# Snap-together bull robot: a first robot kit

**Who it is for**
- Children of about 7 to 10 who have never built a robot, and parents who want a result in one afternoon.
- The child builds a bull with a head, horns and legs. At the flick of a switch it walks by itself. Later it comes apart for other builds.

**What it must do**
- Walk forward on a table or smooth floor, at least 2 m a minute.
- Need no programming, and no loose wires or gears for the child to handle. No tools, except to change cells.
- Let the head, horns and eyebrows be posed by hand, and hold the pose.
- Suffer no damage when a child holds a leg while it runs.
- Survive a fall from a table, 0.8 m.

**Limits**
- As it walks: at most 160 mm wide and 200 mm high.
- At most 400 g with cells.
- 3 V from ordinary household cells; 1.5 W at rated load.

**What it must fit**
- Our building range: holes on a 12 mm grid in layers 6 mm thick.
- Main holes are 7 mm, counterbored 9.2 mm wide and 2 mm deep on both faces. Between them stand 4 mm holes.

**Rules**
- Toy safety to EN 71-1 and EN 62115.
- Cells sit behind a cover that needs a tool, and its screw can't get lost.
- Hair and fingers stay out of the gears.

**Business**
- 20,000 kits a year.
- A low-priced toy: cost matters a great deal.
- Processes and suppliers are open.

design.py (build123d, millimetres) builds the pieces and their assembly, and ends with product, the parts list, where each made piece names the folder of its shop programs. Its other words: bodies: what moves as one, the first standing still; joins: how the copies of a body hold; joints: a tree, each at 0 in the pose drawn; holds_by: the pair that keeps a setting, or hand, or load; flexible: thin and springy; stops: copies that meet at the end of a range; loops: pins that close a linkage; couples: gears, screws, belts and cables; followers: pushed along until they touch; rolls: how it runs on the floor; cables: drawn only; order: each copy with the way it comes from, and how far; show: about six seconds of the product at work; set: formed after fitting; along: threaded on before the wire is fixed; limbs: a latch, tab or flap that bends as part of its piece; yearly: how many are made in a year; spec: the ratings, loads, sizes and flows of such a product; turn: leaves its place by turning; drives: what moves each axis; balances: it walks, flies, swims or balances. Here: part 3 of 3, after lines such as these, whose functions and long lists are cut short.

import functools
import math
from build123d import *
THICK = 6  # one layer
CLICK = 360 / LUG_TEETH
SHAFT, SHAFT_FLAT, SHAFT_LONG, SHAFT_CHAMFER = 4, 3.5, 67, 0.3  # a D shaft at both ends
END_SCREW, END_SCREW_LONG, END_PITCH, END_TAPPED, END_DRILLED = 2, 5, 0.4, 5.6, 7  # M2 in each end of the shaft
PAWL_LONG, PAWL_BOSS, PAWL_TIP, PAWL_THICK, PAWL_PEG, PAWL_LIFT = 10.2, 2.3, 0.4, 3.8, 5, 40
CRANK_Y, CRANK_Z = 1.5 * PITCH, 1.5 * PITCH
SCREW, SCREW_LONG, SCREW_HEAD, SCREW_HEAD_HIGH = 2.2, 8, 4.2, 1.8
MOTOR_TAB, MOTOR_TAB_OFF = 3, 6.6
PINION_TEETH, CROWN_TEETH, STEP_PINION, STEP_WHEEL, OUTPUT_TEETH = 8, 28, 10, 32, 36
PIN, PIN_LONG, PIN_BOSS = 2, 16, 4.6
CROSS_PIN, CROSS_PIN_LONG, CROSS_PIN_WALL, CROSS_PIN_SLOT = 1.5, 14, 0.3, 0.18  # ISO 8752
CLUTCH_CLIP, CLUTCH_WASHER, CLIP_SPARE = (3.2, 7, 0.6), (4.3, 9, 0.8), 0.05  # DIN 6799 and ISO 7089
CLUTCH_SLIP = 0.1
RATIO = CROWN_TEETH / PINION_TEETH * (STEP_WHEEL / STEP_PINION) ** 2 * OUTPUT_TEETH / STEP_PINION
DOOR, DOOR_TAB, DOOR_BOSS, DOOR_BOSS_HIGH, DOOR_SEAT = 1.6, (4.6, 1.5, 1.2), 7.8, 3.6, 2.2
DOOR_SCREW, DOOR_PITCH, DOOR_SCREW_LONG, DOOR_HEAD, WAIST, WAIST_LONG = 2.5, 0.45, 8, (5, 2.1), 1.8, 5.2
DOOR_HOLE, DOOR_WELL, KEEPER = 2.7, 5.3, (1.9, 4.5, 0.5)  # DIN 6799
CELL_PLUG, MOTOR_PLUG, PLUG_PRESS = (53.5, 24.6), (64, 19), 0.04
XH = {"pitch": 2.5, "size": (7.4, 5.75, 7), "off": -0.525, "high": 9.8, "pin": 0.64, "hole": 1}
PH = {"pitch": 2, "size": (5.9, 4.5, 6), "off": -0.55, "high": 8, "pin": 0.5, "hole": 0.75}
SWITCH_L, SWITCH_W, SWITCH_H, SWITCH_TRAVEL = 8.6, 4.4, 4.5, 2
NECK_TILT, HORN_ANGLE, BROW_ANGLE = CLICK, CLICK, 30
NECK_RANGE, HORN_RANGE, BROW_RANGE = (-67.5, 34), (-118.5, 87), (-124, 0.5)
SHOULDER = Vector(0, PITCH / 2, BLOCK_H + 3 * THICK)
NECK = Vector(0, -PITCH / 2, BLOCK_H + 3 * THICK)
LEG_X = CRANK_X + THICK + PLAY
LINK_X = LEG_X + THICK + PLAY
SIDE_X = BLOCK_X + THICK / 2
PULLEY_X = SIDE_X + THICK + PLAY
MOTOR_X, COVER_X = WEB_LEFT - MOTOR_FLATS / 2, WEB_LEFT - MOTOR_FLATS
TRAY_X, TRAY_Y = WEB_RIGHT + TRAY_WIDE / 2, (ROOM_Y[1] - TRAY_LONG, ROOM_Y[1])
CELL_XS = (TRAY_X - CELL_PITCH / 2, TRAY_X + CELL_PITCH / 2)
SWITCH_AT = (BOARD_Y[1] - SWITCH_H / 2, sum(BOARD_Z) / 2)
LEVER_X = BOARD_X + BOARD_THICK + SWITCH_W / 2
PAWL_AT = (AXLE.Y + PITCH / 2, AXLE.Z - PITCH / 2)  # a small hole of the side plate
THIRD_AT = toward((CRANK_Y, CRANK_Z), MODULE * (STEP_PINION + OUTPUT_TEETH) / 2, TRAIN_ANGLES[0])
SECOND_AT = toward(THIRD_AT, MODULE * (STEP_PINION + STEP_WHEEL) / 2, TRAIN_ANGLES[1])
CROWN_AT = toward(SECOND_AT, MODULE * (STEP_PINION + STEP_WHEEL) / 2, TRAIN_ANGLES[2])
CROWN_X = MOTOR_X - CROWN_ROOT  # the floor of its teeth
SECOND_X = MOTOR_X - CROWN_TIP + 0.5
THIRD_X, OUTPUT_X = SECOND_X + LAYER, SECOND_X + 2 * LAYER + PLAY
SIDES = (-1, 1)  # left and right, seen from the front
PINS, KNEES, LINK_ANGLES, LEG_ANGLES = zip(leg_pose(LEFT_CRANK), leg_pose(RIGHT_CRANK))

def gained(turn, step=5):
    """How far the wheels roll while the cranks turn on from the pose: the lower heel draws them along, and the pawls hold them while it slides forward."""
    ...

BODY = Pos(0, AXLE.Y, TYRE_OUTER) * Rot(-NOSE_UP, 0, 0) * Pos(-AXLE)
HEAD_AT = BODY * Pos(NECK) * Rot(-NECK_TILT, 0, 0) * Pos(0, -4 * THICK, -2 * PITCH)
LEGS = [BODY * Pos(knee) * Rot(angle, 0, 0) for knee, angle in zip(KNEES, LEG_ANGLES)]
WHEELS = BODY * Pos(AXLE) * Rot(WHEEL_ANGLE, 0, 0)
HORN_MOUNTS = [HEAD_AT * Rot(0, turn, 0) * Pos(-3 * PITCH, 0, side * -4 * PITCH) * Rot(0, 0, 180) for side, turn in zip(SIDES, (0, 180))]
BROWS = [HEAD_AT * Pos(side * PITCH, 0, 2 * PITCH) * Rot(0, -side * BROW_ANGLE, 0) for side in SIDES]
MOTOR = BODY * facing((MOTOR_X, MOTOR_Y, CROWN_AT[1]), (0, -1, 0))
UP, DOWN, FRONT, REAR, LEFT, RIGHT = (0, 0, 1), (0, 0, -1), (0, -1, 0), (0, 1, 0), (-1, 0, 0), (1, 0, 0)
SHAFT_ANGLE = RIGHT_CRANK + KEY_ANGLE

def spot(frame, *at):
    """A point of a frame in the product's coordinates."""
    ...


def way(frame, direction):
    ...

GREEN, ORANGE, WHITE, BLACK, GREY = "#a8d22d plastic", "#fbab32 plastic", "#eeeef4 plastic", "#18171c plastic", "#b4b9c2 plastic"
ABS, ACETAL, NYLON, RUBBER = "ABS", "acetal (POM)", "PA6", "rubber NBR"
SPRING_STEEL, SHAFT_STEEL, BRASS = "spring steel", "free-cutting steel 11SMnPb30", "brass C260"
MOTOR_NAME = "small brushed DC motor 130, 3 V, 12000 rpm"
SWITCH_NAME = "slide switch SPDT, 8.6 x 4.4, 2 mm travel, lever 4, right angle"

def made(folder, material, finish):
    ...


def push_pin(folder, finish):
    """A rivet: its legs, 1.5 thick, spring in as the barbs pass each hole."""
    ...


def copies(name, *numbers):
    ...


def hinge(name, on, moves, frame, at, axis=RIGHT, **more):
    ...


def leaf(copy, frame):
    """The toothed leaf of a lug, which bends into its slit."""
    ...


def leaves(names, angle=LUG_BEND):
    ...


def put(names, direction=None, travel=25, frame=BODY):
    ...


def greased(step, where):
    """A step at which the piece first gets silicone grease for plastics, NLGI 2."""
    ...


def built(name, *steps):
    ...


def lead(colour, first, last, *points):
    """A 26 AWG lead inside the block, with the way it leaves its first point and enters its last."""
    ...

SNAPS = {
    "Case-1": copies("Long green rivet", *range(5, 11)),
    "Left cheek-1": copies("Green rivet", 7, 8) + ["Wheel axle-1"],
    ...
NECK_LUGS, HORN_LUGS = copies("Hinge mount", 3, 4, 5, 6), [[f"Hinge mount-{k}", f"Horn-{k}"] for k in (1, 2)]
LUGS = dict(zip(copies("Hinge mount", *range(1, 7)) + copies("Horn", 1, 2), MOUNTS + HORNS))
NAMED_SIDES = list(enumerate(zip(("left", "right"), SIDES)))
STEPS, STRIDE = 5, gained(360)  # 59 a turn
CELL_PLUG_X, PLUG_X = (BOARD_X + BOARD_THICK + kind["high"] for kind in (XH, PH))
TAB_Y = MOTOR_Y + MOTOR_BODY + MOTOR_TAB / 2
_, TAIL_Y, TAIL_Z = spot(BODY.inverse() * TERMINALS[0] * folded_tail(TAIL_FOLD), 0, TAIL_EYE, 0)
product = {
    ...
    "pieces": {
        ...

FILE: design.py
        "Pawl": made("pawl", ACETAL, BLACK),
        "Wheel axle": push_pin("axle", BLACK),
        "Tyre": made("tyre", RUBBER, "black rubber"),
        "Orange rivet": push_pin("rivet", ORANGE),
        "White rivet": push_pin("rivet", WHITE),
        "Green rivet": push_pin("rivet", GREEN),
        "Long black rivet": push_pin("long_rivet", BLACK),
        "Long green rivet": push_pin("long_rivet", GREEN),
        "Green pivot": push_pin("pivot", GREEN),
        "Long grey pivot": push_pin("long_pivot", GREY),
        "Motor": {"bought": MOTOR_NAME, "material": "steel", "finish": "zinc steel", "grams": 16.6},
        "Motor shaft": {"bought": MOTOR_NAME, "material": "steel", "finish": "steel", "grams": 0.27},
        "Switch": {"bought": SWITCH_NAME, "material": "zinc steel", "finish": "zinc steel", "grams": 0.37},
        "Switch lever": {"bought": SWITCH_NAME, "material": "pom", "finish": "black plastic", "grams": 0.04},
        "Plug socket": {"bought": "JST PH board header B2B-PH-K, 2 ways, 2 A", "material": "PA6", "finish": "white plastic", "grams": 0.1},
        "Lead plug": {"bought": "JST PH crimp plug PHR-2, 2 ways, 2 A", "material": "PA6", "finish": "white plastic", "grams": 0.1},
        "Cell socket": {"bought": "JST XH board header B2B-XH-A, 2 ways, 3 A", "material": "PA6", "finish": "white plastic", "grams": 0.2},
        "Cell plug": {"bought": "JST XH crimp plug XHP-2, 2 ways, 3 A", "material": "PA6", "finish": "white plastic", "grams": 0.2},
        "Cell": {"bought": "CELL AAA", "grams": 11.5},
        "Gear pin": {"bought": f"ISO2338 {PIN}x{PIN_LONG}"},
        "Screw": {"bought": f"TAPPING {SCREW}x{SCREW_LONG}"},
        "Door screw": {"bought": f"captive pan head screw M{DOOR_SCREW} x {DOOR_SCREW_LONG}, cross recess, waisted shank", "material": "steel", "finish": "zinc steel", "grams": 0.5,
                       "threads": [{"male": True, "d": DOOR_SCREW, "pitch": DOOR_PITCH, "from": [0, 0, -WAIST_LONG], "to": [0, 0, -DOOR_SCREW_LONG]}]},
        "Screw keeper": {"bought": f"DIN6799 {KEEPER[0]}"},
        "Door nut": {"bought": f"ISO4032 M{DOOR_SCREW}"},
        "Cross pin": {"bought": f"slotted spring pin ISO 8752 {CROSS_PIN} x {CROSS_PIN_LONG}, heavy duty", "material": SPRING_STEEL, "finish": "oiled spring steel", "grams": 0.12, "flexible": True},
        "Clutch washer": {"bought": f"ISO7089 M{SHAFT}"},
        "Clutch clip": {"bought": f"DIN6799 {CLUTCH_CLIP[0]}"},
        "Crank screw": {"bought": f"ISO7045 M{END_SCREW}x{END_SCREW_LONG}"},  # bought with a nylon locking patch on the thread
        "Crank washer": {"bought": f"ISO7089 M{END_SCREW}"},
    },
    "bodies": {
        "frame": ["Case-1"],
        # The output gear goes with the cranks only until the clutch slips; a pivot or spacer is free to turn in both its bodies
        "cranks": ["Output shaft-1", "Output gear-1", "Clutch dog-1", "Clutch spring-1", "Cross pin-1", *copies("Clutch washer", 1, 2), *copies("Clutch clip", 1, 2),
                   *copies("Crank disc", 1, 2), *copies("Crank washer", 1, 2), *copies("Crank screw", 1, 2), *copies("Green pivot", 3, 4)],
        "third gear": ["Step gear-2"],
        "second gear": ["Step gear-1"],
        "crown gear": ["Crown gear-1"],
        "rotor": ["Motor shaft-1", "Motor pinion-1"],
        "slider": ["Switch lever-1", "Switch knob-1"],
        "left leg": ["White plate 2x5-1", "Foot-1", *copies("White rivet", 2, 3), "Green pivot-1"],
        "right leg": ["White plate 2x5-2", "Foot-2", *copies("White rivet", 4, 5), "Green pivot-2"],
        "left link": ["Green strip 5-1"],
        "right link": ["Green strip 5-2"],
        "left wheel": ["Wheel-1", "Tyre-1", "Pulley-1", "Ratchet drum-1", *copies("White rivet", 6, 7)],
        "right wheel": ["Wheel-2", "Tyre-2", "Pulley-2", "Ratchet drum-2", *copies("White rivet", 8, 9)],
        "left pawl": ["Pawl-1"],
        "right pawl": ["Pawl-2"],
        "head": ["Green plate 5x5-1", "Green plate 3x3-1", "Orange plate 3x5-1", "White strip 5-1", *copies("Hinge mount", 1, 2, 5, 6),
                 *copies("Orange rivet", *range(1, 10)), "White rivet-1", *copies("Green rivet", 1, 2, 3, 5), *copies("Long black rivet", 1, 2)],
        "left horn": ["Horn-1"],
        "right horn": ["Horn-2", "Green rivet-4"],
        "left eyebrow": ["Orange strip 3-1"],
        "right eyebrow": ["Orange strip 3-2"],
    },
    "joins": [
        *[[name, piece, "snap"] for piece, names in SNAPS.items() for name in names],
        *[[name, "Case-1", "stake"] for name in (*copies("Cell terminal", 1, 2), "Cell bridge-1")],
        ["Motor pinion-1", "Motor shaft-1", "press"],  # the crown gear stands before its end
        ["Contact spring-1", "Cell terminal-1", "solder"],
        ["Contact spring-2", "Cell bridge-1", "solder"],
        ["Cross pin-1", "Output shaft-1", "press"],
        *[[name, "Switch board-1", "solder"] for name in ("Switch-1", "Cell socket-1", "Plug socket-1")],
        *[[name, header_name, "press"] for name, header_name in (("Cell plug-1", "Cell socket-1"), ("Lead plug-1", "Plug socket-1"))],  # held by the plug's own contacts and friction lock
    ],
    "joints": [
        # The frame does not stand still: it rides on the heels, and nods about the wheels' axle between 2 and 24 degrees
        hinge("crank", "frame", "cranks", BODY, (0, CRANK_Y, CRANK_Z)),
        hinge("third gear", "frame", "third gear", BODY, (THIRD_X, *THIRD_AT)),
        hinge("second gear", "frame", "second gear", BODY, (SECOND_X, *SECOND_AT)),
        hinge("crown gear", "frame", "crown gear", BODY, (CROWN_X, *CROWN_AT)),
        hinge("motor", "frame", "rotor", MOTOR, (0, 0, 0), DOWN),
        {"name": "switch", "type": "slide", "on": "frame", "moves": "slider", "at": spot(BODY, LEVER_X, *SWITCH_AT), "axis": way(BODY, UP),
         "range": [0, SWITCH_TRAVEL], "holds_by": ["Switch lever-1", "Switch-1"]},
        *[hinge(f"{name} crank pin", "cranks", f"{name} leg", BODY, PINS[k] + Vector(side * LEG_X, 0, 0)) for k, (name, side) in NAMED_SIDES],
        *[hinge(f"{name} shoulder", "frame", f"{name} link", BODY, SHOULDER + Vector(side * LINK_X, 0, 0)) for k, (name, side) in NAMED_SIDES],
        *[hinge(f"{name} wheel", "frame", f"{name} wheel", WHEELS, (side * PULLEY_X, 0, 0)) for k, (name, side) in NAMED_SIDES],
        *[hinge(f"{name} pawl", "frame", f"{name} pawl", BODY, (side * SIDE_X, *PAWL_AT), range=[0, PAWL_LIFT]) for k, (name, side) in NAMED_SIDES],
        hinge("neck", "frame", "head", BODY, NECK, range=NECK_RANGE, after=leaves(NECK_LUGS), holds_by=list(leaves(copies("Hinge mount", 3, 5)))),
        *[hinge(f"{name} horn", "head", f"{name} horn", HORN_MOUNTS[k], (0, 0, 0), UP, range=HORN_RANGE, after=leaves(HORN_LUGS[k]), holds_by=list(leaves(HORN_LUGS[k])))
          for k, (name, side) in NAMED_SIDES],
        *[hinge(f"{name} eyebrow", "head", f"{name} eyebrow", BROWS[k], (0, -THICK / 2, 0), (0, -side, 0), range=BROW_RANGE,
                holds_by=[f"Long black rivet-{k + 1}", f"Orange strip 3-{k + 1}"]) for k, (name, side) in NAMED_SIDES],
    ],
    "limbs": [leaf(copy, frame) for copy, frame in LUGS.items()],
    "stops": [
        {"joint": "neck", "at": NECK_RANGE[0], "between": ["Green plate 3x3-1", "Hinge mount-3"]},
        {"joint": "neck", "at": NECK_RANGE[1], "between": ["Hinge mount-5", "Case-1"]},
        *[{"joint": f"{name} horn", "at": HORN_RANGE[0], "between": [f"Horn-{k + 1}", "Green plate 5x5-1"]} for k, (name, side) in NAMED_SIDES],
        *[{"joint": f"{name} eyebrow", "at": BROW_RANGE[0], "between": [f"Orange strip 3-{k + 1}", "White rivet-1"]} for k, (name, side) in NAMED_SIDES],
    ],
    "followers": [{"joint": f"{name} pawl", "between": [f"Pawl-{k + 1}", f"Ratchet drum-{k + 1}"], "toward": -1} for k, (name, side) in NAMED_SIDES],
    "loops": [{"between": [f"{name} link", f"{name} leg"], "at": spot(LEGS[k], side * LINK_X, 0, 0), "axis": RIGHT} for k, (name, side) in NAMED_SIDES],
    "couples": [
        {"follows": "third gear", "drive": "crank", "ratio": -OUTPUT_TEETH / STEP_PINION, "between": ["Step gear-2", "Output gear-1"]},
        {"follows": "second gear", "drive": "third gear", "ratio": -STEP_WHEEL / STEP_PINION, "between": ["Step gear-1", "Step gear-2"]},
        {"follows": "crown gear", "drive": "second gear", "ratio": -STEP_WHEEL / STEP_PINION, "between": ["Crown gear-1", "Step gear-1"]},
        {"follows": "motor", "drive": "crown gear", "ratio": CROWN_TEETH / PINION_TEETH, "between": ["Motor pinion-1", "Crown gear-1"]},
    ],
    # The motor gives 0.7 mN m at its best and runs free at 12000 rpm; 73% comes through four stages. The peak is where the clutch slips.
    "drives": [{"joint": "crank", "by": ["Motor-1", "Motor shaft-1"], "rated": round(0.0007 * RATIO * 0.73, 3), "peak": CLUTCH_SLIP, "speed": round(12000 * 6 / RATIO)}],
    "balances": True,  # it walks on its front legs, and pulls its one-way wheels along
    "rolls": {"along": [0, -1, 0], "wheels": [["left wheel", "Tyre-1"], ["right wheel", "Tyre-2"]]},
    # One rail: two AAA cells, 3 V; 0.25 A walking, 0.5 A at the rated torque, 0.75 A with the clutch slipping, 2.1 A at most with the motor stalled.
    # Cells > terminals > red and black lead > XH plug J1 > resettable fuse F1 (0.75 A hold) > PH plug J2 > motor > MOSFET Q1 (5.7 A) > minus.
    # The slide switch SW1 drives Q1's gate and is the only stop. There is no brake, encoder, sensor or fan, and no lead leaves the block.
    "cables": [
        lead("black", UP, LEFT, (CELL_XS[0], TAIL_Y, TAIL_Z), (5, 34, 21), (10, 39, 22), (16, 45, 20.5), (20.2, 50.5, 22), (19.4, 54.2, 24.2),
             (CELL_PLUG_X, CELL_PLUG[0] + XH["pitch"] / 2, CELL_PLUG[1])),
        lead("red", UP, LEFT, (CELL_XS[1], TAIL_Y, TAIL_Z), (15, 34, 21), (17, 39, 24), (20, 46, 24.6), (19.4, 50.8, 24.6), (CELL_PLUG_X, CELL_PLUG[0] - XH["pitch"] / 2, CELL_PLUG[1])),
        lead("red", LEFT, LEFT, (MOTOR_X - 0.2, TAB_Y, CROWN_AT[1] + MOTOR_TAB_OFF), (-16.5, 80, 21.5), (-15, 76, 25.5), (-9, 72.5, 26), (-3.6, 72.3, 25.8), (6, 72.3, 25.6),
             (14, 72, 24), (19, 68.5, 21.5), (17.5, 65.3, 19.4), (PLUG_X, MOTOR_PLUG[0] + PH["pitch"] / 2, MOTOR_PLUG[1])),
        lead("black", LEFT, LEFT, (MOTOR_X - 0.2, TAB_Y, CROWN_AT[1] - MOTOR_TAB_OFF), (-17, 80.3, 9), (-18.2, 80.3, 17), (-17.5, 79, 24.5), (-13, 75.3, 26.8), (-8, 73.9, 25.8), (-3.6, 73.7, 25.4),
             (6, 73.7, 25.2), (15, 73, 23.5), (20.5, 68.5, 20.5), (18.5, 63.5, 19), (PLUG_X, MOTOR_PLUG[0] - PH["pitch"] / 2, MOTOR_PLUG[1])),
    ],
    "order": [
        # The drive block, which comes ready built
        put("Case-1"),
        put(copies("Gear pin", 1, 2, 3), LEFT, 35),
        # The clutch is built in view on its shaft, and the last clip keeps its spring pressed
        built("output", put("Output shaft-1"), put("Clutch clip-1", FRONT, 10), put("Clutch washer-1", RIGHT, 45),
              greased(put("Output gear-1", RIGHT, 45), "bore, thrust face and teeth"), greased(put("Clutch dog-1", RIGHT, 45), "teeth and slots"),
              put("Cross pin-1", REAR, 20, BODY * Rot(SHAFT_ANGLE, 0, 0)), put("Clutch spring-1", RIGHT, 45), put("Clutch washer-2", RIGHT, 45), put("Clutch clip-2", FRONT, 10)),
        greased(put("@output", LEFT, 65), "both journals"),
        greased(put("Step gear-2", LEFT, 30), "bore and teeth"),
        greased(put("Step gear-1", LEFT, 30), "bore and teeth"),
        built("motor", put(["Motor-1", "Motor shaft-1"]), put("Motor pinion-1", FRONT, 10)),
        put("@motor", LEFT, 30),
        greased(put("Crown gear-1", LEFT, 30), "bore and teeth"),
        put("Gear cover-1", LEFT),
        put(copies("Screw", 5, 6), LEFT),
        built("minus terminal", put("Cell terminal-1"), put("Contact spring-1", REAR, 10)),
        put("@minus terminal", DOWN),
        put("Cell terminal-2", DOWN),
        built("bridge", put("Cell bridge-1"), put("Contact spring-2", FRONT, 10)),
        put("@bridge", DOWN),
        built("board", put("Switch board-1"), put(["Switch-1", "Switch lever-1"], RIGHT, 10), put(["Cell socket-1", "Plug socket-1"], RIGHT, 10)),
        {"put": ["Switch knob-1"], "path": [way(BODY, (0, -4.5, 0)), way(BODY, (30, 0, 0))]},
        {"put": ["@board"], "path": [way(BODY, (0, -4, 0)), way(BODY, (35, 0, 0))]},
        put(copies("Screw", 7, 8), RIGHT, 35),
        put(["Cell plug-1", "Lead plug-1"], RIGHT, 30),
        put("Door nut-1", RIGHT, 30),
        put("Board cover-1", RIGHT),
        put("Left cheek-1", LEFT),
        put(copies("Screw", 1, 2), LEFT),
        put("Right cheek-1", RIGHT),
        put(copies("Screw", 3, 4), RIGHT),
        put("Crank disc-1", LEFT),
        put("Crank disc-2", RIGHT),
        *[put(f"{name}-{k + 1}", (side, 0, 0), 10) for k, side in enumerate(SIDES) for name in ("Crank washer", "Crank screw")],
        put(copies("Cell", 1, 2), DOWN),
        built("door", put("Cell door-1"), put("Door screw-1", DOWN, 15), put("Screw keeper-1", LEFT, 10)),
        # The door swings in with its screw hanging backed out, and then the screw is driven home
        {"put": ["@door"], "turn": {"at": spot(BODY, TRAY_X, TRAY_Y[1], DOOR), "axis": RIGHT, "angle": 10},
         "path": [way(BODY * Rot(10, 0, 0), (0, -2.5, 0)), way(BODY, (0, 0, -15))]},
        # The body
        put("Green plate 5x7-1", UP),
        put("Green plate 3x5-1", UP),
        put(copies("Long green rivet", 5, 6), UP),
        put(copies("Black bracket", 1, 2), UP),
        put(copies("Long black rivet", 3, 4), UP),
        put("Orange strip 3-3", UP),
        put(copies("Hinge mount", 3, 4), UP),
        put(copies("Long green rivet", 1, 2, 3, 4), UP),
        put("Green plate 3x5-4", UP),
        put(copies("Long green rivet", 7, 8, 9, 10), UP),
        put("Green plate 2x5-1", REAR, 40),
        put(copies("Green rivet", 15, 16, 17), UP),
        put(copies("Green bracket", 1, 2), DOWN),
        put(copies("Green rivet", 11, 12, 13, 14), DOWN),

        # Legs and wheels
        *[step for k, (name, side) in NAMED_SIDES for out in [(side, 0, 0)] for step in (
            built(f"{name} leg", put(f"White plate 2x5-{k + 1}"), put(f"Foot-{k + 1}", out, 40), put(copies("White rivet", 2 * k + 2, 2 * k + 3), out)),
            put(f"@{name} leg", out, 40),
            put(f"Green pivot-{k + 3}", out),
            put(f"Spacer-{k + 1}", out),
            put(f"Green strip 5-{k + 1}", out),
            put([f"Long grey pivot-{k + 1}", f"Green pivot-{k + 1}"], out),
            put(f"Green plate 3x5-{k + 2}", out),
            put(copies("Green rivet", 2 * k + 7, 2 * k + 8), out),
            put(f"Wheel axle-{k + 1}", out),
            put(f"Pawl-{k + 1}", out),  # dry, and pointing to the rear, with the block on its other side
            built(f"{name} wheel", put(f"Ratchet drum-{k + 1}"), put(f"Pulley-{k + 1}", out), put(f"Wheel-{k + 1}", out), put(f"Tyre-{k + 1}", out, 10),
                  put(copies("White rivet", 2 * k + 6, 2 * k + 7), out)),
            put(f"@{name} wheel", out),
        )],
        # The head
        built("head", put("Green plate 5x5-1"),
              put("Green plate 3x3-1", REAR, frame=HEAD_AT), put(copies("Green rivet", 1, 2), FRONT, frame=HEAD_AT),
              put(copies("Hinge mount", 5, 6), REAR, frame=HEAD_AT), put(copies("Orange rivet", 6, 7, 8, 9), REAR, frame=HEAD_AT),
              put("Orange plate 3x5-1", FRONT, frame=HEAD_AT), put("Orange rivet-5", FRONT, frame=HEAD_AT),
              put("White strip 5-1", FRONT, frame=HEAD_AT), put("White rivet-1", FRONT, frame=HEAD_AT),
              put(copies("Hinge mount", 1, 2), FRONT, frame=HEAD_AT), put(copies("Orange rivet", 1, 2, 3, 4), FRONT, frame=HEAD_AT),
              put("Horn-1", UP, frame=HEAD_AT), put("Horn-2", DOWN, 60, HEAD_AT), put(copies("Green rivet", 3, 4), UP, frame=HEAD_AT),
              put(copies("Orange strip 3", 1, 2), FRONT, frame=HEAD_AT), put(copies("Long black rivet", 1, 2), FRONT, frame=HEAD_AT)),
        {"put": ["@head"], "path": [way(BODY, (0.8, 0, 0)), way(BODY, (0, -60, 0))]},
        put("Green rivet-5", LEFT, 50),
        put("Green rivet-6", RIGHT, 50),
    ],
    "show": [
        {"move": leaves(LUGS), "seconds": 0.1},
        {"move": {"neck": CLICK, "left horn": 2 * CLICK, "right horn": 2 * CLICK, "left eyebrow": -BROW_ANGLE, "right eyebrow": -BROW_ANGLE}, "seconds": 1},
        {"move": {"neck": 0, "left horn": 0, "right horn": 0, "left eyebrow": 0, "right eyebrow": 0, "switch": SWITCH_TRAVEL}, "seconds": 1},
        {"move": leaves(LUGS, 0), "seconds": 0.1},
        *[{"move": {"crank": 360 * k + turn, "roll": k * STRIDE + gained(turn)}, "seconds": 0.12, "steady": True} for k in range(STEPS) for turn in range(60, 361, 60)],
    ],
    "spec": {"grams": 330, "volts": 3, "watts": 1.5},
}
